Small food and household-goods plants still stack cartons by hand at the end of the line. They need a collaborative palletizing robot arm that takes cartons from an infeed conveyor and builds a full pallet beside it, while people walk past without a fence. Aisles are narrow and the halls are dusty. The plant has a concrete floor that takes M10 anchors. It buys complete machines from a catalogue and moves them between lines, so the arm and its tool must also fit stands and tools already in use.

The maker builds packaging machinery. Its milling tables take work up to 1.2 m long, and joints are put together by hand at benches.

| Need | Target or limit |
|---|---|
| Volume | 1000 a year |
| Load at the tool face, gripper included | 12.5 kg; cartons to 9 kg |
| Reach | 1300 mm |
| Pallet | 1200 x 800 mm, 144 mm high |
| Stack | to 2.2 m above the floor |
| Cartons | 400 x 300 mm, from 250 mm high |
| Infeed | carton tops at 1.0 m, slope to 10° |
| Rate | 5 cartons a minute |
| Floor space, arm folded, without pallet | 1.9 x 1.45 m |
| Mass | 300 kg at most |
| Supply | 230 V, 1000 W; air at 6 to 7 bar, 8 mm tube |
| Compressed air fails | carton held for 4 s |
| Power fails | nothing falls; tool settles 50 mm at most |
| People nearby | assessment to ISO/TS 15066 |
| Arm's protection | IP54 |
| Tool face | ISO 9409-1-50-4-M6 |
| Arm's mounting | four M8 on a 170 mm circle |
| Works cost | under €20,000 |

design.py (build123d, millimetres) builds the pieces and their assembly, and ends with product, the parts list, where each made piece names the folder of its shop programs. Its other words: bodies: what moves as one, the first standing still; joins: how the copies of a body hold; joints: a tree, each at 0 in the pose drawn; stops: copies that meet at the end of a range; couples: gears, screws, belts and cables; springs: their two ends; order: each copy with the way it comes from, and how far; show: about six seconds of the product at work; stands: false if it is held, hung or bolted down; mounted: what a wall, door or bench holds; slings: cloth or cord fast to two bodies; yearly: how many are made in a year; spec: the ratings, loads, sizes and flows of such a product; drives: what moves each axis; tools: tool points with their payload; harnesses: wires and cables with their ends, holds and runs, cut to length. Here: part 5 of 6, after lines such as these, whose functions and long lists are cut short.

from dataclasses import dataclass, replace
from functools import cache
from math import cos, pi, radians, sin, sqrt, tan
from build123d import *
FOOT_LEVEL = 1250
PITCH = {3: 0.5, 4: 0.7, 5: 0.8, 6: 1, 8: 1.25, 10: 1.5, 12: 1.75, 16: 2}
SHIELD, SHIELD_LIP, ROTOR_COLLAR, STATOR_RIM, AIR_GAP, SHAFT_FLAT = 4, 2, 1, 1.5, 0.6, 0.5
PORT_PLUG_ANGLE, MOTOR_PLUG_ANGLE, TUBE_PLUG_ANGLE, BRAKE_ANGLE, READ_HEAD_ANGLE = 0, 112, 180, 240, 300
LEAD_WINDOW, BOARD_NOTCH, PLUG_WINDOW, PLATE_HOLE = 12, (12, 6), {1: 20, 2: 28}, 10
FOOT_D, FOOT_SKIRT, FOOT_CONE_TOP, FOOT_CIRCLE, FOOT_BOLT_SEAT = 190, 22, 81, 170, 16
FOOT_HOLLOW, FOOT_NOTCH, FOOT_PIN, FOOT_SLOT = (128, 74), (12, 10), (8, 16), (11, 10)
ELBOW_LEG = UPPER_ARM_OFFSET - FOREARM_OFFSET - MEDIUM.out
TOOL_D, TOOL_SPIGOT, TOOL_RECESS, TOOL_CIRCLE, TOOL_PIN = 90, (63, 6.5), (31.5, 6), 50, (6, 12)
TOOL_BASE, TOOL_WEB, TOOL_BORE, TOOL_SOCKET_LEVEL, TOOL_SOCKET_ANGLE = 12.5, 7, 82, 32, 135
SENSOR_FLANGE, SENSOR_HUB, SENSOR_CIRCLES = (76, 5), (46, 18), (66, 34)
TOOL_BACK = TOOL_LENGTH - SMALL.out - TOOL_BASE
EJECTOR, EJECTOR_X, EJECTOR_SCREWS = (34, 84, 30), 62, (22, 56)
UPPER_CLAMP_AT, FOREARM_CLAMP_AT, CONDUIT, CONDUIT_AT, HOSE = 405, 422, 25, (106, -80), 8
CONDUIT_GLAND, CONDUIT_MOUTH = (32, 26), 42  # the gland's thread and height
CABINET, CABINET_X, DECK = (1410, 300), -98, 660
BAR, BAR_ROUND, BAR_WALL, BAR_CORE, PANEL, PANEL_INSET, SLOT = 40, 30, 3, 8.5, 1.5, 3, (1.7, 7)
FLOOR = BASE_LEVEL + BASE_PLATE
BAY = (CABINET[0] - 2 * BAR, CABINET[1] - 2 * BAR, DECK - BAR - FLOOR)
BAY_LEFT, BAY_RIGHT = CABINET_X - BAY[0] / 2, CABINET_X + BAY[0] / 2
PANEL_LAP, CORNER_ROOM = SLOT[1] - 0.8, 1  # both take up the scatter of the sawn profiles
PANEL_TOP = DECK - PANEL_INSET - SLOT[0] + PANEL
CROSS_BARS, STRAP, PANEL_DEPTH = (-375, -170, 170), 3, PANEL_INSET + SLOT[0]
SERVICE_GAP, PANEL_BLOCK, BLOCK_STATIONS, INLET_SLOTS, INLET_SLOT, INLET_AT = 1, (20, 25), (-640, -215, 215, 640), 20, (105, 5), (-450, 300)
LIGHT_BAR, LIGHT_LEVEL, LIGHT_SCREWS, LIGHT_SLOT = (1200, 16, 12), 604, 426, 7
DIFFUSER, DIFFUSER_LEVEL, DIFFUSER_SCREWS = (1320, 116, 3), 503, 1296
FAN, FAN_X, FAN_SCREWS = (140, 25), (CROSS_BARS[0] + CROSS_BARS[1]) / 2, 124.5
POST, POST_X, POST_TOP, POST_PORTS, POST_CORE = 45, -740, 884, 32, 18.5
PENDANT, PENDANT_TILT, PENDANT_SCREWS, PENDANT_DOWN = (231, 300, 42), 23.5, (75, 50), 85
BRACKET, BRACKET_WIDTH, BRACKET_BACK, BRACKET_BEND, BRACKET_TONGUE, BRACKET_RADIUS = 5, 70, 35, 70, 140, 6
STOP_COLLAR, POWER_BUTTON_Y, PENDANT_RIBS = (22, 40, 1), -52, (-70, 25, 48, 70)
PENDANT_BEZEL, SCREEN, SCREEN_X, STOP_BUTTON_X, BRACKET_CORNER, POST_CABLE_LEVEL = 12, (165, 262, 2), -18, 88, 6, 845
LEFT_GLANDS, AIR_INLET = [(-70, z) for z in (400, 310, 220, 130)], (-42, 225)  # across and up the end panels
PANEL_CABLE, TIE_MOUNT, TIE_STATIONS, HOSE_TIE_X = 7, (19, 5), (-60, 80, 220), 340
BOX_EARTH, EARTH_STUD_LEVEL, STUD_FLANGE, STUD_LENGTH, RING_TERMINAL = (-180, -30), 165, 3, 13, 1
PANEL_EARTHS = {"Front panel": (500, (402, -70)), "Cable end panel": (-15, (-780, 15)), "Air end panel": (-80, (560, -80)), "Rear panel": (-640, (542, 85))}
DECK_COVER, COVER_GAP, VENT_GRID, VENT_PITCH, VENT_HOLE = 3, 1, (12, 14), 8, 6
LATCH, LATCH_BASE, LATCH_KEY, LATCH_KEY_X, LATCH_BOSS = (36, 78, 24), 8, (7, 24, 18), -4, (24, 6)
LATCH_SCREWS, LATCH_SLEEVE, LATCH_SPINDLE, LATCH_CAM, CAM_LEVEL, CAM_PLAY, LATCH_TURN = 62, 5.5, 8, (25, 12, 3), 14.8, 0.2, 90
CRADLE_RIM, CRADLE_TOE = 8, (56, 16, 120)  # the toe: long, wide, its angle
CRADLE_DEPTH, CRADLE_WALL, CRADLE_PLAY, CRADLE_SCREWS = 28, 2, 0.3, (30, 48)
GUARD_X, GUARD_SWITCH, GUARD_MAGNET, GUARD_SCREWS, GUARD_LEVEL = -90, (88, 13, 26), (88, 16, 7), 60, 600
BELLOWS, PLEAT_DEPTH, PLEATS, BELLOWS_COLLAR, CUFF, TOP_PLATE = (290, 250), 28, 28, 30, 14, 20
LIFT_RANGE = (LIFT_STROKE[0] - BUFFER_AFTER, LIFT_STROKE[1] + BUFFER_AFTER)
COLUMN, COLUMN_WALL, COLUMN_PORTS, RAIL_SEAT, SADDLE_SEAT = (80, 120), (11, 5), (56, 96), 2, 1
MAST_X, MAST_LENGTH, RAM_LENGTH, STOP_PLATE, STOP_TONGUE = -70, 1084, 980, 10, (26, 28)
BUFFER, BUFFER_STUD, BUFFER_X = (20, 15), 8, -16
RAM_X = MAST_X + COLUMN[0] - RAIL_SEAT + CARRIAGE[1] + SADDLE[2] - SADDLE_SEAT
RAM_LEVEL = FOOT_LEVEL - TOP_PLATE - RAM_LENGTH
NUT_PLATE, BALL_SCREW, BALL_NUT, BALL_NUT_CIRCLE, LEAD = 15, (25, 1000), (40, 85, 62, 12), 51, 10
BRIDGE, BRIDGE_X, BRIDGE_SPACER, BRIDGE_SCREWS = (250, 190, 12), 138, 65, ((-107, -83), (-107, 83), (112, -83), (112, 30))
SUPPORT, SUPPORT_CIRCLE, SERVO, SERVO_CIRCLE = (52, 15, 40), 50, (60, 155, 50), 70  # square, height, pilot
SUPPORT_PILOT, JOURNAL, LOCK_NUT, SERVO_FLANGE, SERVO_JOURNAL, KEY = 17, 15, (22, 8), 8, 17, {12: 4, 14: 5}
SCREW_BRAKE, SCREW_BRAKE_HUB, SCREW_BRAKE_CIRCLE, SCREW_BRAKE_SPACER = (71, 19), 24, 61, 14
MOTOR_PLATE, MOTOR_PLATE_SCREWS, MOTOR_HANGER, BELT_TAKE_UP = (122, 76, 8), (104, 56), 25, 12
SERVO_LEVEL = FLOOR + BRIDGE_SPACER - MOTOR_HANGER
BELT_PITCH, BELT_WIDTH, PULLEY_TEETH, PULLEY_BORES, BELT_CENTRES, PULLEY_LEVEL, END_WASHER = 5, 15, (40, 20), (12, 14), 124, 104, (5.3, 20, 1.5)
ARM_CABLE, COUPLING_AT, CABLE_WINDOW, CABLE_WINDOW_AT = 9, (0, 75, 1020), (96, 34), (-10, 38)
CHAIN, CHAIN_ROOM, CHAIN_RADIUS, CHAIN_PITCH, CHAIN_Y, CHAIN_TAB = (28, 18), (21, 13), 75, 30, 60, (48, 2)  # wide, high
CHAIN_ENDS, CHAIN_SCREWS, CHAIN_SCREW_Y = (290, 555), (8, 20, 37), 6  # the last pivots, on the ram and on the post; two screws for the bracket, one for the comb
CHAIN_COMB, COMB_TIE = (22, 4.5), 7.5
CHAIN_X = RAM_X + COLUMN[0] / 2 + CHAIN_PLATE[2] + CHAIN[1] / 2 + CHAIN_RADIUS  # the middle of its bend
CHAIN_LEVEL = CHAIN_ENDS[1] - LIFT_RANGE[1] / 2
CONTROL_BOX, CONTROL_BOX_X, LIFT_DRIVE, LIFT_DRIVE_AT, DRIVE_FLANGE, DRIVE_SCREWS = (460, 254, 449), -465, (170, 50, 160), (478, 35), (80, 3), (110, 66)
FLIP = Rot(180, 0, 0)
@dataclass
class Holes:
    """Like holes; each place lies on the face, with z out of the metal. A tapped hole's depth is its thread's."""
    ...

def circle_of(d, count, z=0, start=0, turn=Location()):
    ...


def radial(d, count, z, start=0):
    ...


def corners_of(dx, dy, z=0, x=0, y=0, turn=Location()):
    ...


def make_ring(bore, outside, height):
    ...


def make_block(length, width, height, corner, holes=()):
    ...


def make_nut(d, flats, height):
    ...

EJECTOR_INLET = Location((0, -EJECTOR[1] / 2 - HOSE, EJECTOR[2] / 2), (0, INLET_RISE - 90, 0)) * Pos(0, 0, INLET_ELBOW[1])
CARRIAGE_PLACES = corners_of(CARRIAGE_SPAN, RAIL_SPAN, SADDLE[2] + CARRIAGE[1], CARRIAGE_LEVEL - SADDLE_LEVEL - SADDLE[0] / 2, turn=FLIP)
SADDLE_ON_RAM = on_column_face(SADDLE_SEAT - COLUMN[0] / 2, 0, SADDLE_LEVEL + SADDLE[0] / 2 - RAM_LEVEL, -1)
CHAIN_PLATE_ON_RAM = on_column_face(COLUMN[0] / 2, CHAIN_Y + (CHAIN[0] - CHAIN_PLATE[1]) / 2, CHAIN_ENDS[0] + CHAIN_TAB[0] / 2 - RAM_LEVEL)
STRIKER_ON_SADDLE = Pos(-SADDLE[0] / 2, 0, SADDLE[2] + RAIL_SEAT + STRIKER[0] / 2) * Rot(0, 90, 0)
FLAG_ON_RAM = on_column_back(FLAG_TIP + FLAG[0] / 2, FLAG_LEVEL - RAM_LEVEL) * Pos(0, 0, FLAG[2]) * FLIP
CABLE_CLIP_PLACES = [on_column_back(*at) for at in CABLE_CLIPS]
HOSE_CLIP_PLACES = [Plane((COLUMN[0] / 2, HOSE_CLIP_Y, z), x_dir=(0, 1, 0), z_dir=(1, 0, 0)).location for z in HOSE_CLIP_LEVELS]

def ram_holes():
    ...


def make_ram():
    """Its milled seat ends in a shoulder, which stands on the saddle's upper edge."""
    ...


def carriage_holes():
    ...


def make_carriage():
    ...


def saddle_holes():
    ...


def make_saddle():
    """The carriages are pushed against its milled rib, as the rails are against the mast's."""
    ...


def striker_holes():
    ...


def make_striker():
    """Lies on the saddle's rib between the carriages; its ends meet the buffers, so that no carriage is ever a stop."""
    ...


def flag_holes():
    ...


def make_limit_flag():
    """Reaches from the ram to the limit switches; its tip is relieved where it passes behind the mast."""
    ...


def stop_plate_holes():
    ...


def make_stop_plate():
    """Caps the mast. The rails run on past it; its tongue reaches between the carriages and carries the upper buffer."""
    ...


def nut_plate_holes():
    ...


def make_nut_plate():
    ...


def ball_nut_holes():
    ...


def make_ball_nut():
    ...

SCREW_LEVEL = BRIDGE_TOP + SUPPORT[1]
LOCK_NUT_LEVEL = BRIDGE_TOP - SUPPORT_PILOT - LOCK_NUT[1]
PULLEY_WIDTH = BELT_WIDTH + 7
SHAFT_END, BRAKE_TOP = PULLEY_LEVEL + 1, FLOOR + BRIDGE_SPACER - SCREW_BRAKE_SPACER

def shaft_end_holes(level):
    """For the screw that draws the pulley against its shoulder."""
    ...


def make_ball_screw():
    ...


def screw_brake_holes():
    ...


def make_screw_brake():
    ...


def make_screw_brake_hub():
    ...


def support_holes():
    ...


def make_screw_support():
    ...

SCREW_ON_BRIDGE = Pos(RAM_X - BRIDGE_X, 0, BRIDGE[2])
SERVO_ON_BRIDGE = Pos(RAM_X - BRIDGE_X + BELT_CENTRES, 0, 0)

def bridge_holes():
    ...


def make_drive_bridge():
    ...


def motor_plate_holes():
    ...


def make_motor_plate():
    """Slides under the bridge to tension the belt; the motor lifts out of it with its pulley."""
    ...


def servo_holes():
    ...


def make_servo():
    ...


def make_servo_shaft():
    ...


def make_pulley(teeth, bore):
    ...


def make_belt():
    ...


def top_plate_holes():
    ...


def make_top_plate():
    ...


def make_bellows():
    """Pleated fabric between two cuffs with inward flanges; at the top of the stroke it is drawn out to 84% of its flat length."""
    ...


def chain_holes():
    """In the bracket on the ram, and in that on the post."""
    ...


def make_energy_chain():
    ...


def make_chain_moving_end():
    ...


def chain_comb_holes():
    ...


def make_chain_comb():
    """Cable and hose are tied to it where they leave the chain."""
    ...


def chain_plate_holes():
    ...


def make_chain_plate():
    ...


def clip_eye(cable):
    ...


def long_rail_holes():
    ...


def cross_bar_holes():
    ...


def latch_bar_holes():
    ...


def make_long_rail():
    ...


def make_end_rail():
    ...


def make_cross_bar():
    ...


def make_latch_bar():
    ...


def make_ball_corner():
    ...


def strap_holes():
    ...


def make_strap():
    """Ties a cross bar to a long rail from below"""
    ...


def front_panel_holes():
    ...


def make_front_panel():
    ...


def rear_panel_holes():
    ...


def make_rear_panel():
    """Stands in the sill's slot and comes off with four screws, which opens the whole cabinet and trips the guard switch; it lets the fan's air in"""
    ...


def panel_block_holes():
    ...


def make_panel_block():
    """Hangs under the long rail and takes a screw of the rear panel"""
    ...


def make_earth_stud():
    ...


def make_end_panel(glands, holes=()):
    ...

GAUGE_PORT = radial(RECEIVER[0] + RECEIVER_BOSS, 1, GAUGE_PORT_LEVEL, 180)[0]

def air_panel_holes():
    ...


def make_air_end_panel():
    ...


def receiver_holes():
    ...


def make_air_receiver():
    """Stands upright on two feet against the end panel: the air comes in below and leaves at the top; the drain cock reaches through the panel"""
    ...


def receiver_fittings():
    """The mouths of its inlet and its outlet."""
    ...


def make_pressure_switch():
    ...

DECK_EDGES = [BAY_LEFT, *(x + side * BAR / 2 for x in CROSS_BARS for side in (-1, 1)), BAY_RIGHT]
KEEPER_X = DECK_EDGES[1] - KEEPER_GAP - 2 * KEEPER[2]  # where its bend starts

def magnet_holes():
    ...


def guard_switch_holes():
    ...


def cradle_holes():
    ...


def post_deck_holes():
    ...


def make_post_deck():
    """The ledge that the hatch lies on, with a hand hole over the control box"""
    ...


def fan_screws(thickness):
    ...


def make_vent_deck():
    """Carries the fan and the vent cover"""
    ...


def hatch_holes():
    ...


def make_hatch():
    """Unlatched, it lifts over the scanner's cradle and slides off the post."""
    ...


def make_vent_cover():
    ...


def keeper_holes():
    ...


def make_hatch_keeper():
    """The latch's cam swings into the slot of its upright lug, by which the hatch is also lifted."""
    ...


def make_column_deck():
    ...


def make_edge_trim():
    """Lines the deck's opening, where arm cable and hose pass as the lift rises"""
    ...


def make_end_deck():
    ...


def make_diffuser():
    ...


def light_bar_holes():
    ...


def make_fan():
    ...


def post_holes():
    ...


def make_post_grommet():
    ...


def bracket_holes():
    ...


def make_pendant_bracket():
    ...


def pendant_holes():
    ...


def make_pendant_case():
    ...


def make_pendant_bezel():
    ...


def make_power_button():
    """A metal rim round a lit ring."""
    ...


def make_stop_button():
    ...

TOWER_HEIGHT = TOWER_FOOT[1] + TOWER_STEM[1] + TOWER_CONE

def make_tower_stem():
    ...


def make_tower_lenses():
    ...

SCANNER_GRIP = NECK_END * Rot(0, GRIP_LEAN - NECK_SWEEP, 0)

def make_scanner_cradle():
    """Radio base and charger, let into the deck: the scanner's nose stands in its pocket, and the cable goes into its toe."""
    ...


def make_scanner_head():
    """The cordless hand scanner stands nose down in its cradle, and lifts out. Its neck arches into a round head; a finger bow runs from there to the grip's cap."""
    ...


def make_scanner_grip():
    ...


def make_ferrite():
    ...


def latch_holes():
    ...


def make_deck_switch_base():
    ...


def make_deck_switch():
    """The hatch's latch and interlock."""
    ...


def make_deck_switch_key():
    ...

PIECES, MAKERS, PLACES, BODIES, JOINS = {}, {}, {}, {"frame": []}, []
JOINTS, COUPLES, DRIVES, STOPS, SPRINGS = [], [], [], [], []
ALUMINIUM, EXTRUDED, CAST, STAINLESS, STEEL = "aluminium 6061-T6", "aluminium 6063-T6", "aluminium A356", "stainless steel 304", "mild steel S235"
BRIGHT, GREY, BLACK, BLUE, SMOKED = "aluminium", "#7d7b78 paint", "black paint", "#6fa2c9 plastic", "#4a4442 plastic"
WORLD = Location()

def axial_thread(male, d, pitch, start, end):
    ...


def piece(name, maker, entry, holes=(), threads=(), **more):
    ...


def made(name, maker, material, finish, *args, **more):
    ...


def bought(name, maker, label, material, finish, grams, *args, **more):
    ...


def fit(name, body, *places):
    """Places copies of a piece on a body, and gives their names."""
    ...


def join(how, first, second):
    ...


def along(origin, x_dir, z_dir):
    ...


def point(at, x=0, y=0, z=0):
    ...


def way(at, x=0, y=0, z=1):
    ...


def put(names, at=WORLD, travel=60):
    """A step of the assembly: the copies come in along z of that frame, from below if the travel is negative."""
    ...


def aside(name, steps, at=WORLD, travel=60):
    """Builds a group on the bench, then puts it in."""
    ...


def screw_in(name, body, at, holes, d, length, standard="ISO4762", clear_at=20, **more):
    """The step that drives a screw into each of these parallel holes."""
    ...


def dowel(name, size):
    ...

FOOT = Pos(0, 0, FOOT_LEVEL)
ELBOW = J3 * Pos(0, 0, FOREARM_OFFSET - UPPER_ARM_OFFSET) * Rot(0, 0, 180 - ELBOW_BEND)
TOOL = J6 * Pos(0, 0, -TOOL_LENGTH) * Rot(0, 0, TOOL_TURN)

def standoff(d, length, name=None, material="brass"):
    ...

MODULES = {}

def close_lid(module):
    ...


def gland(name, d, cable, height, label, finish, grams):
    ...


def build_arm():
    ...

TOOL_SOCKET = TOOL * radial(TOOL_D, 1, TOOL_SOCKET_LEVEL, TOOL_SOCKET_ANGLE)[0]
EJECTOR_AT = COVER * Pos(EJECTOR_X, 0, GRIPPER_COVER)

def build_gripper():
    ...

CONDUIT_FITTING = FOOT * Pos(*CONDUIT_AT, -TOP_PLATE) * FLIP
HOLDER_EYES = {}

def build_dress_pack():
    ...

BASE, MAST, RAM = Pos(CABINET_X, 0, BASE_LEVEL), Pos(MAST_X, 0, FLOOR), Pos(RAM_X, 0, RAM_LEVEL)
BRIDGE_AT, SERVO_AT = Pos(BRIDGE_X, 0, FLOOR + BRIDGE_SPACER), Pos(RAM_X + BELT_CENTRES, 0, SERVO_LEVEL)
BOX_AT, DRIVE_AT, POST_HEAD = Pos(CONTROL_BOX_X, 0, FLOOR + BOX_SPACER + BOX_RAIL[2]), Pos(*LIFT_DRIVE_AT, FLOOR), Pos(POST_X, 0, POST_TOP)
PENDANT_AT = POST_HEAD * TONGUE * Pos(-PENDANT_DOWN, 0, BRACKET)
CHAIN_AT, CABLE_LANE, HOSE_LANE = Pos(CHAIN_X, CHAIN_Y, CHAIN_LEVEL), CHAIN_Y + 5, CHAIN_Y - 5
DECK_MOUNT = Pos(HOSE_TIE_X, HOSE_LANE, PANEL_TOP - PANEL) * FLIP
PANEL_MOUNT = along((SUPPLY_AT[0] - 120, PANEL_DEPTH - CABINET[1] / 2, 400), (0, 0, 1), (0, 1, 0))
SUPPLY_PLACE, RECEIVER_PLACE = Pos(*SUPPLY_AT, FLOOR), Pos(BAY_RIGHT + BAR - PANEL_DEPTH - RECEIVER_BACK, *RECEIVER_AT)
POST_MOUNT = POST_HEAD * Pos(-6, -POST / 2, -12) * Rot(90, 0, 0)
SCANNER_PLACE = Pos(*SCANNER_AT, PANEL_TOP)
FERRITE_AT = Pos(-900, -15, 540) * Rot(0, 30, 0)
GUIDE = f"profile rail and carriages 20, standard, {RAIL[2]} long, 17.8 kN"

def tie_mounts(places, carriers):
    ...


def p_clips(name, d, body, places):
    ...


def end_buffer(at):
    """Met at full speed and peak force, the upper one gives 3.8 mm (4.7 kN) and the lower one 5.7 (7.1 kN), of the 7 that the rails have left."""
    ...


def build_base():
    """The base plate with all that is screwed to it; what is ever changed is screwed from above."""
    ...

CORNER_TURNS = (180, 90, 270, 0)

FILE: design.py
def build_lift():
    """Ram, ball screw and drive are built on the bench and slid down the rails as one."""
    screw_set, servo, support = f"ball screw and nut 25 x 10, thread {BALL_SCREW[1]} long, 29 kN", "servo motor 60 mm, 230 V 400 W, 1.27 N m, with 24 V brake and absolute encoder", "fixed bearing unit FK15"
    saddle_at, hanger_at, brake_at = RAM * SADDLE_ON_RAM, BRIDGE_AT * SERVO_ON_BRIDGE, Pos(RAM_X, 0, BRAKE_TOP - SCREW_BRAKE[1])
    plate_at, screw_at, servo_at = RAM * Pos(0, 0, -NUT_PLATE), BRIDGE_AT * SCREW_ON_BRIDGE, SERVO_AT
    striker_at, flag_at = saddle_at * STRIKER_ON_SADDLE, RAM * FLAG_ON_RAM
    carriages = fit(bought("Carriage", make_carriage, GUIDE, "steel", "ground steel", 300, carriage_holes()), "lift", *(saddle_at * p for p in CARRIAGE_PLACES))
    saddle = [put(fit(made("Saddle", make_saddle, "alloy steel 42CrMo4", "blackened steel"), "lift", saddle_at)), put(carriages, saddle_at, 40), screw_in("Carriage screw", "lift", saddle_at, saddle_holes()[0], 5, 12)]
    nut = fit(bought("Ball nut", make_ball_nut, screw_set, "steel", "ground steel", 572), "lift", plate_at)
    spindle = fit(bought("Ball screw", make_ball_screw, screw_set, "steel", "ground steel", 3700, shaft_end_holes(SCREW_LEVEL),
                         [axial_thread(True, JOURNAL, 1, LOCK_NUT_LEVEL - 1 - SCREW_LEVEL, LOCK_NUT_LEVEL + 10 - SCREW_LEVEL)]), "lift screw", Pos(RAM_X, 0, SCREW_LEVEL))
    block = fit(bought("Screw support", make_screw_support, support, "steel", "blackened steel", 320), "frame", screw_at)
    race = fit(bought("Screw support inner ring", lambda: make_ring(JOURNAL, BALL_SCREW[0] + 1, SUPPORT[1] + SUPPORT_PILOT), support, "bearing steel", "ground steel", 80),
               "lift screw", screw_at * Pos(0, 0, -SUPPORT_PILOT))
    lock = fit(bought("Lock nut", lambda: make_nut(JOURNAL, *LOCK_NUT), "self-locking bearing nut M15 x 1", "steel", "blackened steel", 15,
                      threads=[axial_thread(False, JOURNAL, 1, 0, LOCK_NUT[1])]), "lift screw", Pos(RAM_X, 0, LOCK_NUT_LEVEL))
    motor = fit(bought("Lift motor", make_servo, servo, "aluminium", "black paint", 1670), "frame", servo_at)
    shaft = fit(bought("Lift motor shaft", make_servo_shaft, servo, "steel", "steel", 130, shaft_end_holes(SERVO_LEVEL)), "lift motor", servo_at)
    wheel, pinion = (fit(bought(name, lambda teeth=teeth, bore=bore: make_pulley(teeth, bore), f"timing pulley HTD 5M, {teeth} teeth, 15 mm belt, bore {bore} H7, keyway", "aluminium", BRIGHT, teeth**2 / 10),
                         body, Pos(x, 0, PULLEY_LEVEL))
                     for name, body, x, teeth, bore in zip(("Screw pulley", "Motor pulley"), ("lift screw", "lift motor"), (RAM_X, RAM_X + BELT_CENTRES), PULLEY_TEETH, PULLEY_BORES))
    belt = fit(bought("Timing belt", make_belt, "timing belt HTD 400-5M-15", "rubber CR", "black rubber", 25), "frame", Pos(RAM_X, 0, PULLEY_LEVEL + (PULLEY_WIDTH - BELT_WIDTH) / 2))
    spacers = fit(standoff(8, BRIDGE_SPACER, "Bridge spacer", "steel"), "frame", *(Pos(BRIDGE_X + x, y, FLOOR) for x, y in BRIDGE_SCREWS))
    # The load turns the screw back with 0.9 N m. This brake holds it without the belt: at rest, without power, and as soon as the motor loses its load.
    holding = "spring-applied safety brake 71 x 19, 3.2 N m, 24 V 13 W, bore 12 with keyway"
    brake = (fit(bought("Screw brake", make_screw_brake, holding, "steel", "blackened steel", 400), "frame", brake_at)
             + fit(bought("Screw brake hub", make_screw_brake_hub, holding, "steel", "steel", 50), "lift screw", Pos(RAM_X, 0, PULLEY_LEVEL + PULLEY_WIDTH)))
    sleeves = fit(bought("Brake spacer", lambda: make_ring(4.3, 9, SCREW_BRAKE_SPACER), f"spacer sleeve 4.3 x 9 x {SCREW_BRAKE_SPACER}", "steel", "zinc steel", 5), "frame",
                  *(brake_at * p for p in circle_of(SCREW_BRAKE_CIRCLE, 3, SCREW_BRAKE[1])))
    hanger = [put(fit(made("Motor plate", make_motor_plate, STEEL, "zinc steel", motor_plate_holes()), "frame", servo_at * Pos(0, 0, -MOTOR_PLATE[2]))),
              put(fit(standoff(6, MOTOR_HANGER, "Motor hanger", "steel"), "frame", *(servo_at * p for p in corners_of(*MOTOR_PLATE_SCREWS))))]
    bridge = [put(fit(made("Drive bridge", make_drive_bridge, STEEL, "zinc steel", bridge_holes()), "frame", BRIDGE_AT)), put(block + race),
              screw_in("Support screw", "frame", screw_at, support_holes()[0], 5, 20),
              *aside("motor plate", hanger, travel=-30),
              put(fit(bought("Tension washer", lambda: make_ring(6.4, 18, 1.6), "large washer M6, ISO 7093", "steel", "zinc steel", 2.8), "frame",
                      *(hanger_at * p for p in corners_of(*MOTOR_PLATE_SCREWS, BRIDGE[2])))),
              screw_in("Tension screw", "frame", hanger_at, Holes(corners_of(*MOTOR_PLATE_SCREWS, BRIDGE[2] + 1.6), 6, 0), 6, 25),
              put(motor + shaft), screw_in("Motor screw", "frame", servo_at, servo_holes()[0], 5, 16, clear_at=SERVO[1])]
    ram = [put(fit(made("Ram", make_ram, EXTRUDED, BRIGHT, ram_holes()), "lift", RAM)), *aside("saddle", saddle, saddle_at, 40),
           screw_in("Saddle screw", "lift", saddle_at, saddle_holes()[1], 8, 25), screw_in("Saddle rib screw", "lift", saddle_at, saddle_holes()[2], 8, 16),
           put(fit(made("Striker", make_striker, ALUMINIUM, BRIGHT), "lift", striker_at), saddle_at), screw_in("Striker screw", "lift", striker_at, striker_holes()[0], 8, 30, "ISO7380"),
           put(fit(made("Limit flag", make_limit_flag, STEEL, "zinc steel"), "lift", flag_at), Rot(-90, 0, 0), 20), screw_in("Flag screw", "lift", flag_at, flag_holes()[0], 5, 20, "ISO7380"),
           put(fit(made("Nut plate", make_nut_plate, ALUMINIUM, BRIGHT, nut_plate_holes()), "lift", plate_at), travel=-140), screw_in("Ram screw", "lift", plate_at, nut_plate_holes()[0], 10, 35),
           put(nut + spindle, travel=-RAM_LENGTH - 100), screw_in("Ball nut screw", "lift", plate_at, ball_nut_holes()[0], 6, 25)]
    ram += [put(fit(made("Chain plate", make_chain_plate, STAINLESS, "stainless steel", chain_plate_holes()), "lift", RAM * CHAIN_PLATE_ON_RAM), CHAIN_PLATE_ON_RAM, 20),
            screw_in("Chain plate screw", "lift", RAM * CHAIN_PLATE_ON_RAM, chain_plate_holes()[0], 5, 12)]
    ram += p_clips("Cable clip", ARM_CABLE, "lift", [RAM * p for p in CABLE_CLIP_PLACES])
    ram += [*aside("lift bridge", bridge, travel=-220), put(lock, travel=-60), put(sleeves, travel=-60), put(brake, travel=-60),
            screw_in("Brake screw", "frame", brake_at, screw_brake_holes()[0], 4, 40), put(wheel + pinion, travel=-40), {"put": belt, "in_place": "wound"}]
    for body, x in (("lift screw", RAM_X), ("lift motor", RAM_X + BELT_CENTRES)):
        end_at = Pos(x, 0, PULLEY_LEVEL) * FLIP
        ram += [put(fit(bought("Pulley washer", lambda: make_ring(*END_WASHER), "large washer {} x {} x {}".format(*END_WASHER), "steel", "zinc steel", 3.4), body, end_at), end_at, 20),
                screw_in("Pulley screw", body, end_at, Holes([Pos(0, 0, END_WASHER[2])], 5, 0), 5, 12, "ISO7380")]
    carrier = "energy chain {} x {} inside, radius {}, with snap-open links and end brackets".format(*CHAIN_ROOM, CHAIN_RADIUS)
    chain = (fit(bought("Energy chain", make_energy_chain, carrier, "PA6", "black plastic", 215), "frame", CHAIN_AT)
             + fit(bought("Energy chain moving end", make_chain_moving_end, carrier, "PA6", "black plastic", 5), "lift", CHAIN_AT))
    stop_at, combs = MAST * Pos(0, 0, MAST_LENGTH), []
    for body, side, level in zip(("lift", "frame"), (-1, 1), CHAIN_ENDS):
        at = along((CHAIN_X + side * (CHAIN_RADIUS + CHAIN[1] / 2), CHAIN_Y, level + CHAIN_SCREWS[2]), (0, 0, -side), (-side, 0, 0))
        combs += [put(fit(bought("Chain comb", make_chain_comb, f"strain relief comb for an energy chain {CHAIN[0]} wide", "PA6", "black plastic", 1.8), body, at), at, 20),
                  screw_in("Comb screw", body, at, chain_comb_holes()[0], 4, 10, "ISO10642")]
    JOINTS.extend([{"name": "lift", "type": "slide", "on": "frame", "moves": "lift", "at": [MAST_X + COLUMN[0] / 2, 0, RAM_LEVEL], "axis": [0, 0, 1], "range": list(LIFT_RANGE)},
                   {"name": "lift screw", "type": "hinge", "on": "frame", "moves": "lift screw", "at": point(screw_at), "axis": [0, 0, 1]},
                   {"name": "lift motor", "type": "hinge", "on": "frame", "moves": "lift motor", "at": point(servo_at), "axis": [0, 0, 1]}])
    COUPLES.extend([{"follows": "lift screw", "drive": "lift", "ratio": -360 / LEAD, "between": spindle + nut, "unit": True},
                    {"follows": "lift motor", "drive": "lift screw", "between": pinion + wheel, "belt": belt[0]}])
    STOPS.extend({"joint": "lift", "at": end, "between": ["Striker-1", f"End buffer-{k}"]} for k, end in enumerate(LIFT_RANGE, 1))
    # 1.27 N m through 2 to 1 and a lead of 10 give 1430 N at 90%; the drive limits peak force and speed.
    DRIVES.append({"joint": "lift", "by": motor + shaft, "rated": 1400, "peak": 2750, "speed": 75, "brake": True})
    # The bridge is tightened last, with the nut at its lowest, so that the screw takes its line from the rails.
    return [put(spacers), *aside("ram", ram, travel=MAST_LENGTH + 20), screw_in("Bridge screw", "frame", BRIDGE_AT, bridge_holes()[0], 8, 25, clear_at=MAST_LENGTH),
            *aside("mast cap", [put(fit(made("Stop plate", make_stop_plate, STEEL, "zinc steel", stop_plate_holes()), "frame", stop_at)), end_buffer(Pos(BUFFER_X, 0, FLOOR + MAST_LENGTH) * FLIP)]),
            screw_in("Stop plate screw", "frame", stop_at, stop_plate_holes()[0], 10, 30, "ISO7380"),
            put(chain, travel=MAST_LENGTH + 200), *(screw_in("Chain screw", body, CHAIN_AT, holes, 4, 8, "ISO7380") for body, holes in zip(("lift", "frame"), chain_holes())),
            *combs, *p_clips("Hose clip", HOSE, "lift", [RAM * p for p in HOSE_CLIP_PLACES])]


FRONT = Plane((CABINET_X, PANEL_DEPTH - CABINET[1] / 2, 0), x_dir=(1, 0, 0), z_dir=(0, -1, 0)).location
REAR = Plane((CABINET_X, CABINET[1] / 2 - PANEL_DEPTH, 0), x_dir=(-1, 0, 0), z_dir=(0, 1, 0)).location
LEFT = Plane((BAY_LEFT - BAR + PANEL_DEPTH, 0, 0), x_dir=(0, -1, 0), z_dir=(-1, 0, 0)).location
RIGHT = Plane((BAY_RIGHT + BAR - PANEL_DEPTH, 0, 0), x_dir=(0, 1, 0), z_dir=(1, 0, 0)).location
DECK_AT, COVERS_AT, GUARD_AT = Pos(0, 0, PANEL_TOP - PANEL), Pos(0, 0, PANEL_TOP), Pos(GUARD_X, (CABINET[1] - BAR) / 2, DECK - BAR - GUARD_SWITCH[2])


def panel(name, maker, at):
    return fit(made(name, maker, STAINLESS, "brushed stainless steel"), "frame", at)


def earth_stud(name, at):
    """Welds a stud to the inside of that wall panel; its nut leaves room for the ring terminal."""
    place = at * Pos(PANEL_EARTHS[name][0], EARTH_STUD_LEVEL, 0) * FLIP
    stud = fit(bought("Earth stud", make_earth_stud, "earth weld stud M5 x 10 with 13 mm flange, stainless A2", STAINLESS, "stainless steel", 4.5,
                      threads=[axial_thread(True, 5, PITCH[5], STUD_FLANGE, STUD_LENGTH)]), "frame", place)
    join("weld", stud, [f"{name}-1"])
    return [put(stud, place, 20), put(fit(piece("Earth nut", lambda: make_nut(5, 8, 4.7), {"bought": "ISO4032 M5"}), "frame", place * Pos(0, 0, STUD_FLANGE + RING_TERMINAL)), place, 20)]


def close_cabinet():
    magnet = bought("Switch magnet", lambda: make_block(*GUARD_MAGNET, 2, magnet_holes()), "coded actuator for a safety switch, with brass inserts", "plastic", "red plastic", 25, magnet_holes())
    steps = [put(panel("Rear panel", make_rear_panel, REAR)), *earth_stud("Rear panel", REAR),
             put(fit(magnet, "frame", REAR * Pos(CABINET_X - GUARD_X, GUARD_LEVEL, -GUARD_MAGNET[2])), REAR, -20), screw_in("Panel screw", "frame", REAR, rear_panel_holes()[1], 4, 8, "ISO7380")]
    tilt = {"at": point(REAR, y=FLOOR + BAR - PANEL_LAP), "axis": [-1, 0, 0], "angle": 1.4}
    return [{"group": "rear panel", "steps": steps}, {"put": ["@rear panel"], "turn": tilt, "path": [[0, 0, 10], [0, 60, 0]]},
            screw_in("Rear panel screw", "frame", REAR, rear_panel_holes()[0], 5, 8, "ISO7380")]


def build_hatch():
    latch, latch_at, keeper_at = "quarter-turn cam latch with detent and interlock switch, 24 V, two contacts", Pos(CROSS_BARS[0], 0, DECK), COVERS_AT * Pos(KEEPER_X, 0, DECK_COVER)
    hatch = fit(made("Hatch", make_hatch, "PC", SMOKED), "hatch", COVERS_AT)
    keeper = fit(made("Hatch keeper", make_hatch_keeper, "aluminium 5052-H32", BRIGHT), "hatch", keeper_at)
    nuts = fit(piece("Keeper nut", lambda: make_nut(4, 7, 3.2), {"bought": "ISO4032 M4"}), "hatch", *(COVERS_AT * p * Pos(0, 0, -DECK_COVER) * FLIP for p in hatch_holes()[0].places))
    base = fit(bought("Deck switch base", make_deck_switch_base, latch, "aluminium", BRIGHT, 60), "frame", latch_at)
    case = fit(bought("Deck switch", make_deck_switch, latch, "plastic", "black plastic", 50), "frame", latch_at)
    key = fit(bought("Deck switch key", make_deck_switch_key, latch, "zinc", BLACK, 25), "latch", latch_at * Pos(LATCH_KEY_X, 0, 0))
    JOINTS.extend([{"name": "latch", "type": "hinge", "on": "frame", "moves": "latch", "at": point(latch_at, LATCH_KEY_X, 0, CAM_LEVEL), "axis": [0, 0, 1],
                    "range": [0, LATCH_TURN], "holds_by": key + case},
                   {"name": "hatch", "type": "slide", "on": "frame", "moves": "hatch", "at": point(COVERS_AT, sum(DECK_EDGES[:2]) / 2), "axis": [0, 0, 1],
                    "range": [0, DECK_COVER], "lifts_off": True, "after": {"latch": LATCH_TURN}}])  # out of its recess, it is free
    STOPS.extend({"joint": "latch", "at": end, "between": key + case} for end in (0, LATCH_TURN))
    return [put(hatch), put(base + case + key), screw_in("Switch screw", "frame", latch_at, latch_holes()[0], 4, 25),
            put(keeper, Rot(0, 90, 0), -20), screw_in("Keeper screw", "hatch", keeper_at, keeper_holes()[0], 4, 10, "ISO7380"), put(nuts, travel=-50)]

def build_cabinet():
    y, z, rightward, backward = (CABINET[1] - BAR) / 2, DECK - BAR / 2, Rot(0, 90, 0), Rot(-90, 0, 0)

    # Front and end panels drop into the uprights' slots.
    light = bought("Light bar", lambda: make_block(*LIGHT_BAR, 1, light_bar_holes()), "LED light bar 24 V 12 W", "aluminium", BRIGHT, 320, light_bar_holes())
    nuts = fit(piece("Diffuser nut", lambda: make_nut(5, 8, 4.7), {"bought": "ISO4032 M5"}), "frame", *(FRONT * p for p in corners_of(DIFFUSER_SCREWS, 0, -DIFFUSER[2], y=DIFFUSER_LEVEL, turn=FLIP)))
    steps = aside("front panel", [put(panel("Front panel", make_front_panel, FRONT)), *earth_stud("Front panel", FRONT),
                                   put(fit(light, "frame", FRONT * Pos(0, LIGHT_LEVEL, -LIGHT_BAR[2])), FRONT, -20),
                                   screw_in("Panel screw", "frame", FRONT, front_panel_holes()[0], 4, 8, "ISO7380"),
                                   put(fit(made("Diffuser", make_diffuser, "acrylic", "#3d9be0 plastic"), "frame", FRONT * Pos(0, DIFFUSER_LEVEL, -DIFFUSER[2])), FRONT, -20),
                                   screw_in("Diffuser screw", "frame", FRONT, front_panel_holes()[1], 5, 12, "ISO7380"), put(nuts, FRONT, -20),
                                   tie_mounts([PANEL_MOUNT], ["Front panel-1"])], travel=BAY[2] + 20)
    lock_nut = bought("Gland nut", lambda: make_nut(16, 20, 4), "gland lock nut M16 x 1.5", "brass", "nickel", 4, threads=[axial_thread(False, 16, 1.5, 0, 4)])
    # When the site's air fails, the inlet's non-return valve shuts and the switch trips at 5.5 bar. The 16 l that the receiver gives from there
    # down to 3.5 bar run the ejector for 5 s, in which the arm sets its carton down; it takes no other until the pressure is back.
    receiver = fit(bought("Air receiver", make_air_receiver, "aluminium air receiver 8 l, 10 bar, with feet, push-in fittings for 8 mm tube, and drain cock with safety valve",
                          "aluminium", BRIGHT, 2200, receiver_holes()), "frame", RECEIVER_PLACE)
    watch = fit(bought("Pressure switch", make_pressure_switch, "pressure switch M10 x 1, 1 to 10 bar, 24 V, opens under 5.5 bar", "brass", "nickel", 70,
                       threads=[axial_thread(True, 10, 1, 0, -9)]), "frame", RECEIVER_PLACE * GAUGE_PORT)
    reserve = [put(receiver, RIGHT, -40), screw_in("Receiver screw", "frame", RIGHT, air_panel_holes()[0], 5, 10, "ISO7380"), put(watch, GAUGE_PORT, 20)]
    for name, maker, at, spots, fitting, more in (
            ("Cable end panel", lambda: make_end_panel(LEFT_GLANDS), LEFT, LEFT_GLANDS, gland("Panel gland", 16, 7, 18, "cable gland M16 x 1.5, cable 4 to 8 mm", "black plastic", 8), []),
            ("Air end panel", make_air_end_panel, RIGHT, [AIR_INLET], gland("Air inlet", 16, 6, 12, "push-in bulkhead fitting M16 x 1.5 for 8 mm tube, 10 bar, with non-return valve", "nickel", 28), reserve)):
        steps += aside(name.lower(), [put(panel(name, maker, at)), *earth_stud(name, at), put(fit(fitting, "frame", *(at * Pos(*p, PANEL) for p in spots)), at, 20),
                                      put(fit(lock_nut, "frame", *(at * Pos(*p, 0) * FLIP for p in spots)), at, -20), *more], travel=BAY[2] + 20)

    # The top frame: decks and cross bars slide in between the long rails, and the second end closes it.
    corners = fit(bought("Ball corner", make_ball_corner, "three-way ball corner connector 40 with splined pegs", "aluminium", BRIGHT, 95), "frame",
                  *(p * Rot(0, 0, a) for p, a in zip(corners_of(CABINET[0] - BAR, 2 * y, z, CABINET_X), CORNER_TURNS)))
    ends = fit(made("End rail", make_end_rail, EXTRUDED, BRIGHT), "frame",
               along((BAY_LEFT - BAR / 2, -BAY[1] / 2, z), (-1, 0, 0), (0, 1, 0)), along((BAY_RIGHT + BAR / 2, BAY[1] / 2, z), (1, 0, 0), (0, -1, 0)))
    rails = fit(made("Long rail", make_long_rail, EXTRUDED, BRIGHT, long_rail_holes()), "frame",
                along((BAY_RIGHT, -y, z), (0, -1, 0), (-1, 0, 0)), along((BAY_RIGHT, y, z), (0, 0, 1), (-1, 0, 0)))
    across = [along((x, BAY[1] / 2, z), (1, 0, 0), (0, -1, 0)) for x in CROSS_BARS]
    bars = fit(made("Latch bar", make_latch_bar, EXTRUDED, BRIGHT, latch_bar_holes()), "frame", across[0]) + fit(made("Cross bar", make_cross_bar, EXTRUDED, BRIGHT, cross_bar_holes()), "frame", *across[1:])
    for k, corner in enumerate(corners):
        join("press", [corner], [ends[k // 2], rails[k % 2], f"Upright-{k + 1}"])
    end_frame = lambda k: [put([ends[k]]), put([corners[2 * k]], backward, -40), put([corners[2 * k + 1]], backward, 40)]
    top = [*end_frame(0), put(rails, rightward)]
    for k, (name, maker) in enumerate((("Post deck", make_post_deck), ("Vent deck", make_vent_deck), ("Column deck", make_column_deck), ("End deck", make_end_deck))):
        top += [put(names, rightward, BAY[0] + 20) for names in (panel(name, maker, DECK_AT), bars[k:k + 1]) if names]
    top += aside("frame end", end_frame(1), rightward)
    straps = [p for x in CROSS_BARS for p in corners_of(0, BAY[1], DECK - BAR - STRAP, x)]
    top += [put(fit(made("Strap", make_strap, STAINLESS, "stainless steel"), "frame", *straps), travel=-20), tie_mounts([DECK_MOUNT], ["End deck-1"]),
            screw_in("Strap screw", "frame", WORLD, Holes([at * p for at in straps for p in strap_holes()[0].places], 5, 0), 5, 12, "ISO7380"),
            put(fit(bought("Fan", make_fan, "axial fan 140 x 140 x 25, 24 V 3 W", "plastic", "black plastic", 170), "frame", DECK_AT * Pos(FAN_X, 0, -FAN[1])), travel=-60),
            put(fit(made("Vent cover", make_vent_cover, "PC", SMOKED), "frame", COVERS_AT)), screw_in("Fan screw", "frame", COVERS_AT, fan_screws(DECK_COVER), 4, 35, "ISO7380", finish="zinc steel"),
            put(fit(piece("Fan nut", lambda: make_nut(4, 7, 3.2), {"bought": "ISO4032 M4"}), "frame", *(DECK_AT * p for p in corners_of(FAN_SCREWS, FAN_SCREWS, -FAN[1], FAN_X, turn=FLIP))), travel=-20),
            put(fit(bought("Scanner cradle", make_scanner_cradle, "charging cradle and radio base 5 V for a hand scanner, with brass inserts", "plastic", "black plastic", 60, cradle_holes()),
                    "frame", SCANNER_PLACE)),
            screw_in("Deck screw", "frame", DECK_AT, post_deck_holes()[0], 4, 6, "ISO7380"), *build_hatch()]
    guard = bought("Guard switch", lambda: make_block(*GUARD_SWITCH, 2, guard_switch_holes()), "coded magnetic safety switch 24 V", "plastic", "red plastic", 60)
    top += [put(fit(guard, "frame", GUARD_AT), travel=-30), screw_in("Guard screw", "frame", GUARD_AT, guard_switch_holes()[0], 5, 35)]
    blocks = [REAR * p * Pos(0, 0, -PANEL - PANEL_BLOCK[1]) for p in rear_panel_holes()[0].places]
    trim = fit(bought("Edge trim", make_edge_trim, "rubber edge trim for 1.5 mm sheet, 840 long", "rubber EPDM", "black rubber", 20), "frame", DECK_AT)
    top += [put(fit(made("Panel block", make_panel_block, ALUMINIUM, BRIGHT, panel_block_holes()), "frame", *blocks), travel=-30),
            screw_in("Block screw", "frame", WORLD, Holes([at * panel_block_holes()[0].places[0] for at in blocks], 5, 0), 5, 30, "ISO7380"),
            {"put": trim, "in_place": "wound"}]  # a strip, pushed on round the edge
    return steps + aside("top frame", top, travel=FOOT_LEVEL - DECK + BAR + 40)


def build_column_top():
    at = FOOT * Pos(0, 0, -TOP_PLATE)
    bellows = fit(bought("Bellows", make_bellows, "pleated bellows {} x {}, 110 to 1450 long, with hook-and-loop cuffs".format(*BELLOWS), "fabric", "black fabric", 1170), "frame", Pos(0, 0, DECK))
    plate = fit(made("Top plate", make_top_plate, ALUMINIUM, BLACK, top_plate_holes()), "lift", at)
    pins = fit(dowel("Foot dowel", FOOT_PIN), "lift", *(FOOT * p for p in circle_of(FOOT_CIRCLE, 2, -FOOT_PIN[1] / 2)))
    fitting = fit(gland("Conduit fitting", CONDUIT_GLAND[0], CONDUIT, CONDUIT_GLAND[1], "feed-through gland M32 x 1.5 for 25 mm conduit", "black plastic", 22), "lift", CONDUIT_FITTING)
    # The bellows lies folded on the deck until the arm is plugged in, and is let down again to unplug it or to grease the rails.
    join("glue", bellows, ["Column deck-1", "Long rail-1", "Long rail-2"] + plate)  # only the hook tape is stuck on, and the cuffs peel off it
    join("press", pins, plate)
    return [put(bellows, travel=FOOT_LEVEL - DECK), *aside("column top", [put(plate), put(fitting, travel=-20)]),
            screw_in("Column top screw", "lift", at, top_plate_holes()[0], 10, 30), put(pins)]


def build_post_head():
    tower, pendant = "signal tower 50 mm, 24 V, five lights", "teach pendant, 12 inch touch screen, with two-channel emergency stop and brass inserts"
    face = PENDANT_AT * Pos(0, 0, PENDANT[2])
    stem = fit(bought("Tower stem", make_tower_stem, tower, "aluminium", BRIGHT, 220, threads=[axial_thread(True, 20, 1.5, 0, -15)]), "frame", POST_HEAD * Pos(0, 0, BRACKET))
    lenses = fit(bought("Tower lenses", make_tower_lenses, tower, "PC", "#dfeaf0 plastic", 225), "frame", POST_HEAD * Pos(0, 0, BRACKET + TOWER_HEIGHT))
    unit = (fit(bought("Pendant case", make_pendant_case, pendant, "plastic", "dark grey plastic", 1000, pendant_holes()), "frame", PENDANT_AT)
            + fit(bought("Pendant bezel", make_pendant_bezel, pendant, "plastic", BLUE, 250), "frame", face * Pos(0, 0, -PENDANT_BEZEL))
            + fit(bought("Pendant screen", lambda: make_block(*SCREEN, 3), pendant, "plastic", "black plastic", 320), "frame", face * Pos(SCREEN_X, 0, -SCREEN[2] - 1))
            + fit(bought("Stop button", make_stop_button, pendant, "plastic", "red plastic", 30), "frame", face * Pos(STOP_BUTTON_X, 0, 0))
            + fit(bought("Stop collar", lambda: make_ring(*STOP_COLLAR), pendant, "plastic", "yellow plastic", 1), "frame", face * Pos(STOP_BUTTON_X, 0, 0))
            + fit(bought("Power button", make_power_button, pendant, "steel", "nickel", 4), "frame", face * Pos(STOP_BUTTON_X, POWER_BUTTON_Y, 0)))
    grommet_at = Pos(POST_X, 0, FLOOR) * post_holes()[2].places[0]
    grommet = fit(bought("Post grommet", make_post_grommet, "push-in sleeve grommet for a 16 mm hole", "rubber EPDM", "black rubber", 1.5), "frame", grommet_at)
    join("press", grommet, ["Post-1"])
    return [put(grommet, grommet_at, 20), put(fit(made("Pendant bracket", make_pendant_bracket, STAINLESS, "brushed stainless steel"), "frame", POST_HEAD)),
            screw_in("Bracket screw", "frame", POST_HEAD, bracket_holes()[0], 5, 16, "ISO14581"), put(stem + lenses),
            put(unit, PENDANT_AT), screw_in("Pendant screw", "frame", POST_HEAD, bracket_holes()[1], 4, 10, "ISO7380"), tie_mounts([POST_MOUNT], ["Post-1"]),
            put(fit(bought("Cable ferrite", make_ferrite, "snap-on ferrite sleeve for 7 mm cable", "plastic", "black plastic", 90), "frame", FERRITE_AT), FERRITE_AT)]


def build_scanner():
    label = "cordless hand barcode scanner"
    JOINTS.append({"name": "scanner", "type": "slide", "on": "frame", "moves": "scanner", "at": point(SCANNER_PLACE, z=-CRADLE_DEPTH), "axis": [0, 0, 1], "range": [0, CRADLE_DEPTH + CRADLE_RIM], "loose": True})
    return [put(fit(bought("Scanner head", make_scanner_head, label, "plastic", "black plastic", 120), "scanner", SCANNER_PLACE)
                + fit(bought("Scanner grip", make_scanner_grip, label, "plastic", "#1f6fc0 plastic", 70), "scanner", SCANNER_PLACE * SCANNER_GRIP))]


ORDER = [*aside("base", build_base()), *build_lift(), *build_cabinet(), *build_column_top(), *build_arm()]
ORDER += [*(step for module in MODULES.values() for step in close_lid(module)), *build_gripper(), *build_dress_pack(), *build_post_head(), *close_cabinet(), *build_scanner()]


# ---------------------------------------------------------------- wiring
# Supplies
#   230 V, 5 A: mains cord to the fused control box, and on from its switched outlet to the lift drive (2 A) and the power supply (0.3 A).
#     The base plate is earthed from the box, each wall panel from the base plate, the lift motor by its cable, the arm by its cable's screen.
#   48 V, 10 A (25 A for a second): the control box's breaker, arm cable, then from drive board to drive board in AWG16 as far as the elbow.
#     A 4 A fuse on the elbow's board guards the thinner wires to the wrists and the force sensor. Each board makes its 12 V and 3.3 V.
#     The control box's buffer covers peaks over 615 W, and runs arm and controller until the carton is set down when the mains fail.
#   24 V, 2 A: control box to pendant (0.5 A), tower (0.5), fan (0.13), switches and safety loops (0.24): 1.4 A with all of them on.
#   24 V, 2.5 A: power supply to the lift drive's logic with the pressure switch (0.45 A), through the drive to both brakes (0.85), and to the light bar (0.5): 1.8 A.
#   24 V, 0.5 A from the tool socket to the ejector; 5 V, 0.5 A from the control box to the scanner's cradle.
# Drivers and inputs
#   Joint motors (13, 9 and 3 A a phase): the bridge of their own board, by the motor leads; the large ones have two wires and contacts a phase.
#     Solenoid and both encoders are soldered to that board. Its second processor checks the first, and cuts gate drivers and solenoid.
#   Lift motor and its brake: lift drive, by the lift motor cable; its encoder by the lift encoder cable. Screw brake: lift drive, by its lead.
#   Force sensor: the arm's RS-485 link. Vacuum valve and switch: tool cable. Fan: control box, by its lead. A stop is reset on the pendant.
#   Pressure switch: by its lead to the lift drive, and on by the lift link. Limit switches: control box, by their leads; either cuts the lift's torque and drops its brakes.
#   Stop button (pendant cable), the hatch's deck switch and the rear panel's guard switch: two channels each to the safety relays. These stop the axes under power,
#     then cut the 48 V and the lift drive's torque (lift link). The mains plug is the isolator, but only after a stop has cut the arm's 48 V:
#     the buffer would run the arm on without mains, and it stays charged inside the control box.
HARNESSES = []
X, Y, Z = Rot(0, 90, 0), Rot(-90, 0, 0), WORLD  # frames whose z looks along that axis
PORT_PLUG, TUBE_PLUG, MOTOR_PLUG, PLUG_HEIGHT = "J1", "J2", "J3", 18
ARCH = {"Large": 47, "Medium": 50, "Small": 34}  # free length from the link's plug to the grommet
TOOL_SOCKET_PINS = (5, 7, 8, 4)
SWITCH_PINS = (1, 3, 4)  # M8 to IEC 60947-5-2: supply, 0 V, output
SCANNER_PINS = (2, 4, 1, 3)  # A-coded M12: two signals, supply, 0 V


def end(copy, by, at, **more):
    """A socket or terminal on that copy; the cable leaves along z of the frame."""
    return {"on": copy, "by": by, "at": point(at), "out": way(at), "row": way(at, 0, 1, 0), **more}


def hold(copy, at, how="by", **more):
    return {how: copy, "at": point(at), "along": way(at), **more}


def tie(mount, d):
    return hold(f"Tie mount-{PLACES['Tie mount'].index(mount) + 1}", mount * Pos(0, 0, TIE_MOUNT[1] + d / 2) * X, "tie")


def cable(name, after, first, last, kind, cores, *run, holds=None, first_pins=None, last_pins=None, **more):
    """A harness of one cable; cores: net, colour and amps, from pin 1 on unless that end's pins are given."""
    in_turn = range(1, len(cores) + 1)
    listed = {"cores": [[net, str(a), str(b), colour, amps] for a, b, (net, colour, amps) in zip(first_pins or in_turn, last_pins or in_turn, cores)]} if cores else {}
    HARNESSES.append({"name": name, "after": after, "ends": {"a": first, "b": last}, "holds": holds or {}, "runs": [["a", *run, "b"]],
                      "cables": [{"kind": kind, "from": "a", "to": "b", **listed, **more}]})


def board_plug(axis, ref):
    return {"board": MODULES[axis]["board"], "ref": ref, "fitted_in_place": True, "keyed": "both link sockets carry the same pins"}


def in_joint(axis, angle, *places):
    """Points from (radius, height) on a half plane of that joint."""
    return [point(MODULES[axis]["at"] * Rot(0, 0, angle), r, 0, z) for r, z in places]


def over_the_edge(j):
    """From a socket over the board's edge and down through its notch."""
    edge, top = j.board_radius - BOARD_NOTCH[1] / 2, j.z_board + PLUG_HEIGHT
    return [((j.spindle.plug_radius + edge) / 2, top + 4), (edge, top - 6), (edge, j.z_board)]


def way_out(axis, ref, length=None):
    """From a link socket out of the joint: through the side port, or through grommet and wire tube, with the free length beyond the grommet."""
    j = MODULES[axis]["j"]
    if ref == TUBE_PLUG:
        arch, *tube = in_joint(axis, TUBE_PLUG_ANGLE, (j.spindle.plug_radius / 2, j.z_board + PLUG_HEIGHT + 4), (0, j.z_hub), (0, 3 - j.out))
        return [ARCH[j.name], arch, "grommet", length, *tube]
    return in_joint(axis, PORT_PLUG_ANGLE, *over_the_edge(j), (j.board_radius, 15), (j.port - 5, 0))


def grommet_of(axis, **more):
    module = MODULES[axis]
    return {"grommet": hold(module["grommet"], module["at"] * Pos(0, 0, module["j"].z_plate + 0.4), **more)}


def link_wires(first, last, gauge, amps, supply="+48V"):
    return [[net, f"{first}.{pin}", f"{last}.{pin}", f"AWG{size} PTFE flex {colour}", load]
            for pin, (net, size, colour, load) in enumerate(((supply, gauge, "red", amps), ("GND", gauge, "black", amps), ("A", 22, "white", 0.05), ("B", 22, "blue", 0.05)), 1)]


def wire_arm():
    for axis, module in MODULES.items():
        j, (gauge, amps, length) = module["j"], {"Large": (18, 6.6, 95), "Medium": (18, 8.8, 70), "Small": (22, 3, 65)}[module["j"].name]
        rim, level = j.motor[0] / 2 - STATOR_RIM - 0.75, j.z_winding + j.motor[2] - 1
        winding = module["at"] * Rot(0, 0, MOTOR_PLUG_ANGLE) * Pos(rim, 0, level) * Rot(0, 70, 0)
        lead = in_joint(axis, MOTOR_PLUG_ANGLE, *over_the_edge(j), (j.board_radius - BOARD_NOTCH[1] / 2, j.z_can))  # clear of the brake's star
        phases = [phase for phase in zip("UVW", ("brown", "black", "grey")) for _ in range(j.contacts)]
        HARNESSES.append({"name": f"Motor leads, {axis}", "after": module["done"], "ends": {"a": board_plug(axis, MOTOR_PLUG), "b": end(module["winding"], "lead", winding, pitch=1.9)},
                          "runs": [["a", length, *lead, "b"]],
                          "wires": [[net, f"a.{pin}", f"b.{pin}", f"AWG{gauge} PTFE {colour}", amps] for pin, (net, colour) in enumerate(phases, 1)]})

    bend = [point(ELBOW, 0.3 * ELBOW_LEG, 0, 0.3 * ELBOW_LEG), point(ELBOW, ELBOW_LEG)]
    for first, last, between, holds, gauge, amps in ((("base", PORT_PLUG), ("shoulder", TUBE_PLUG, 295), [], grommet_of("shoulder"), 16, 9),
                                                     (("shoulder", PORT_PLUG), ("elbow", PORT_PLUG), [715], {}, 16, 6),
                                                     (("elbow", TUBE_PLUG, 765), ("wrist 1", PORT_PLUG), bend, grommet_of("elbow"), 20, 3),
                                                     (("wrist 1", TUBE_PLUG, 195), ("wrist 2", PORT_PLUG), [], grommet_of("wrist 1"), 22, 2.2),
                                                     (("wrist 2", TUBE_PLUG, 185), ("wrist 3", PORT_PLUG), [], grommet_of("wrist 2"), 22, 1.4)):
        HARNESSES.append({"name": f"Link to {last[0]}", "after": f"@{last[0]} joint", "ends": {"a": board_plug(*first[:2]), "b": board_plug(*last[:2])}, "holds": holds,
                          "runs": [{"via": ["a", *way_out(*first), *between, *way_out(*last)[::-1], "b"], "cover": "twisted"}],
                          "wires": link_wires("a", "b", gauge, amps, "+48V_WRIST>+48V" if first[0] == "elbow" else "+48V")})
    sensor = end("Force sensor-1", "JST XH 4", TOOL * Pos(0, 0, TOOL_BACK + 2), fitted_in_place=True)
    HARNESSES.append({"name": "Link to tool", "after": "Force sensor-1", "ends": {"a": board_plug("wrist 3", TUBE_PLUG) | {"after": "@tool flange"}, "b": sensor},
                      "holds": grommet_of("wrist 3", after="@tool flange"), "runs": [{"via": ["a", *way_out("wrist 3", TUBE_PLUG, 125), "b"], "cover": "twisted"}], "wires": link_wires("a", "b", 22, 0.5)})

    tool = [("+24V", "brown", 0.5), ("VALVE", "white", 0.2), ("0V", "blue", 0.5), ("VACUUM", "black", 0.02)]
    hub = TOOL * radial(SENSOR_HUB[0], 1, TOOL_SOCKET_LEVEL, TOOL_SOCKET_ANGLE - 25)[0]
    HARNESSES.append({"name": "Tool socket leads", "after": "Tool socket-1", "runs": [["a", 22, "b"]],
                      "ends": {"a": end("Force sensor-1", "JST GH 4", hub), "b": end("Tool socket-1", "lead", TOOL_SOCKET * Pos(0, 0, -5) * FLIP, pitch=1.2)},
                      "wires": [[net, f"a.{k}", f"b.{pin}", f"AWG28 PTFE {colour}", amps] for k, (pin, (net, colour, amps)) in enumerate(zip(TOOL_SOCKET_PINS, tool), 1)]})
    round_flange = lambda angle, r, z: TOOL * Rot(0, 0, angle) * Pos(r, 0, z)
    tapes = {f"tape {k}": hold("tape", round_flange(angle, TOOL_D / 2 + 2.2, z) * Y, on="Tool flange-1") for k, (angle, z) in enumerate(((215, 20), (310, 34)))}
    cable("Tool cable", "Gripper screw-10", end("Tool socket-1", "M8 8", TOOL_SOCKET * Pos(0, 0, 7)), end("Ejector-1", "M8 4", EJECTOR_AT * Pos(0, 14, EJECTOR[2])), "4x0.14 robot cable yellow", tool,
          140, point(round_flange(152, 95, 28)), "tape 0", 110, point(round_flange(268, 68, 22)), "tape 1", 70, point(round_flange(355, 58, 38)), holds=tapes, first_pins=TOOL_SOCKET_PINS)

    # The arm's own lead is fixed in the foot's gland on the bench, and its cores go on through the base joint.
    # It plugs into the arm cable behind the column, so the arm lifts off whole. With the bellows let down, the coupling stands in the open at any height
    # of the lift; the clip above it is closed once it is mated.
    kind = {"kind": "4x1.5 screened robot cable", "d": ARM_CABLE,
            "cores": [[net, str(pin), str(pin), size.split()[-1], amps] for pin, (net, _, _, size, amps) in enumerate(link_wires("", "", 16, 10), 1)]}
    coupling = lambda up, mate: {"by": "M23 6", "body": "lift", "at": list(COUPLING_AT), "out": [0, 0, up], "mates": mate, "after": "@foot"}
    *clips, (_, top_clip) = ((f"clip {k}", hold(f"Cable clip-{k}", at * clip_eye(ARM_CABLE))) for k, at in enumerate(PLACES["Cable clip"], 1))
    HARNESSES.append({"name": "Arm lead", "after": "Foot gland-1",
                      "ends": {"plug": coupling(1, "Arm cable.socket"), "board": board_plug("base", TUBE_PLUG) | {"after": "@base joint"},
                               "strip": {"by": "strip", "body": "lift", "at": point(FOOT, z=FOOT_HOLLOW[1] + 12), "along": [0, 0, 1]}},
                      "holds": {"clip": top_clip | {"after": "@foot"}, "gland": hold("Foot gland-1", FOOT * Pos(0, 0, FOOT_HOLLOW[1] - 10))} | grommet_of("base", after="@base joint"),
                      "runs": [["plug", 68, "clip", 186, "gland", 22, "strip"], {"via": ["strip", *way_out("base", TUBE_PLUG, 185)[-2::-1], "board"], "cover": "twisted"}],
                      "cables": [kind | {"from": "plug", "to": "strip"}], "wires": link_wires("strip", "board", 16, 10)})
    ties, loop = through_chain(CABLE_LANE)
    HARNESSES.append({"name": "Arm cable", "after": "Comb screw-2", "holds": dict(clips) | ties,
                      "ends": {"box": end("Control box-1", "M23 6", box_face(1, 70, 190)), "socket": coupling(-1, "Arm lead.plug")},
                      "runs": [["box", 190, "clip 1", 303, "clip 2", 784, [355, 95, 190], [352, 70, 570], [301, CABLE_LANE, 640], "post"], loop,
                               ["ram", 244, "clip 3", 183, "clip 4", 161, "clip 5", 68, "socket"]],
                      "cables": [kind | {"from": "box", "to": "socket"}]})


def through_chain(lane):
    """The ties on the energy chain's two combs, and the run between them."""
    rise = CHAIN_SCREWS[2] - COMB_TIE
    ties = {name: hold(copy, Pos(CHAIN_X + side * CHAIN_RADIUS, lane, level + rise) * FLIP, "tie")
            for name, copy, side, level in zip(("ram", "post"), ("Chain comb-1", "Chain comb-2"), (-1, 1), CHAIN_ENDS)}
    return ties, {"via": ["post", round(sum(CHAIN_ENDS) + 2 * (rise - CHAIN_LEVEL) + pi * CHAIN_RADIUS), "ram"], "chain": True, "in": "Energy chain-1"}


def box_face(side, y, z):
    """A place on the control box's right or left face."""
    return Pos(CONTROL_BOX_X + side * CONTROL_BOX[0] / 2, y, z) * Rot(0, side * 90, 0)


def wire_air():
    """A short hose from the inlet to the receiver; from there one through the energy chain and up the ram, through the conduit over the elbow and round the wrist to the ejector."""
    # The slack for a full turn of base and shoulder each way hangs in a loop behind the column
    # The conduit passes under the forearm and rises on its far side, so the elbow unwinds it.
    # The wrists draw all their slack from one turn round the adapter
    inlet, outlet = (end("Air receiver-1", "fitting", RECEIVER_PLACE * at) for at in receiver_fittings())
    cable("Inlet hose", "Pressure switch-1", end("Air inlet-1", "fitting", RIGHT * Pos(*AIR_INLET, PANEL - 7) * FLIP), inlet, "air hose 8 mm blue", [], 135, d=HOSE)
    dressed, (holds, loop) = "Conduit clamp screw-4", through_chain(HOSE_LANE)
    holds |= {f"clip {k}": hold(f"Hose clip-{k}", RAM * at * clip_eye(HOSE)) for k, at in enumerate(HOSE_CLIP_PLACES, 1)}
    holds |= {f"holder {k}": hold(copy, eye, after=dressed) for k, (copy, eye) in enumerate(HOLDER_EYES.items(), 1)}
    holds |= {"tie": tie(DECK_MOUNT, HOSE) | {"after": "@top frame"}, "fitting": hold("Conduit fitting-1", CONDUIT_FITTING, after="@column top")}
    behind_column = [[105, -85, 1305], [170, -80, 1385], [150, 100, 1395], [90, 370, 1360], [80, 495, 1210], [105, 415, 1090],
                     [110, 270, 1155], [65, 130, 1365], [45, -10, 1540], [-20, -125, 1620], [-100, -140, 1705]]
    over_elbow = [[-165, -105, 1835], [-165, -70, 1890], [-155, -50, 1970], [-105, 15, 2025], [-95, 75, 2015], [-60, 80, 2065],
                  [-40, 45, 2125], [15, -10, 2120], [65, 25, 2050], [105, 15, 1935], [130, 0, 1910]]
    past_wrist = [[240, 45, 1875], [295, 85, 1785], [330, 85, 1710], [300, 35, 1660]]
    round_adapter = ((-105, 97, -29), (-60, 130, -18), (-20, 99, -1), (20, 84, 8), (70, 58, 13), (120, 55, -4), (165, 63, 3), (205, 82, -3), (245, 50, 11))
    coil = [point(TOOL * Rot(0, 0, angle), r, 0, z) for angle, r, z in round_adapter]
    HARNESSES.append({"name": "Air hose", "after": "Hose clip-1", "holds": holds,
                      "ends": {"a": outlet | {"after": "@air end panel"}, "b": end("Ejector-1", "fitting", EJECTOR_AT * EJECTOR_INLET, after=dressed)},
                      "runs": [["a", 165, "tie", 128, "post"], loop,
                               ["ram", 263, "clip 1", 232, "clip 2", 232, "clip 3", 245, point(CONDUIT_FITTING, z=50), "fitting"],
                               {"via": ["fitting", 2050, *behind_column, "holder 1", 790, *over_elbow, "holder 2"], "cover": "conduit 18"},
                               ["holder 2", 1150, *past_wrist, *coil, "b"]],
                      "cables": [{"kind": "air hose 8 mm blue", "d": HOSE, "from": "a", "to": "b"}]})
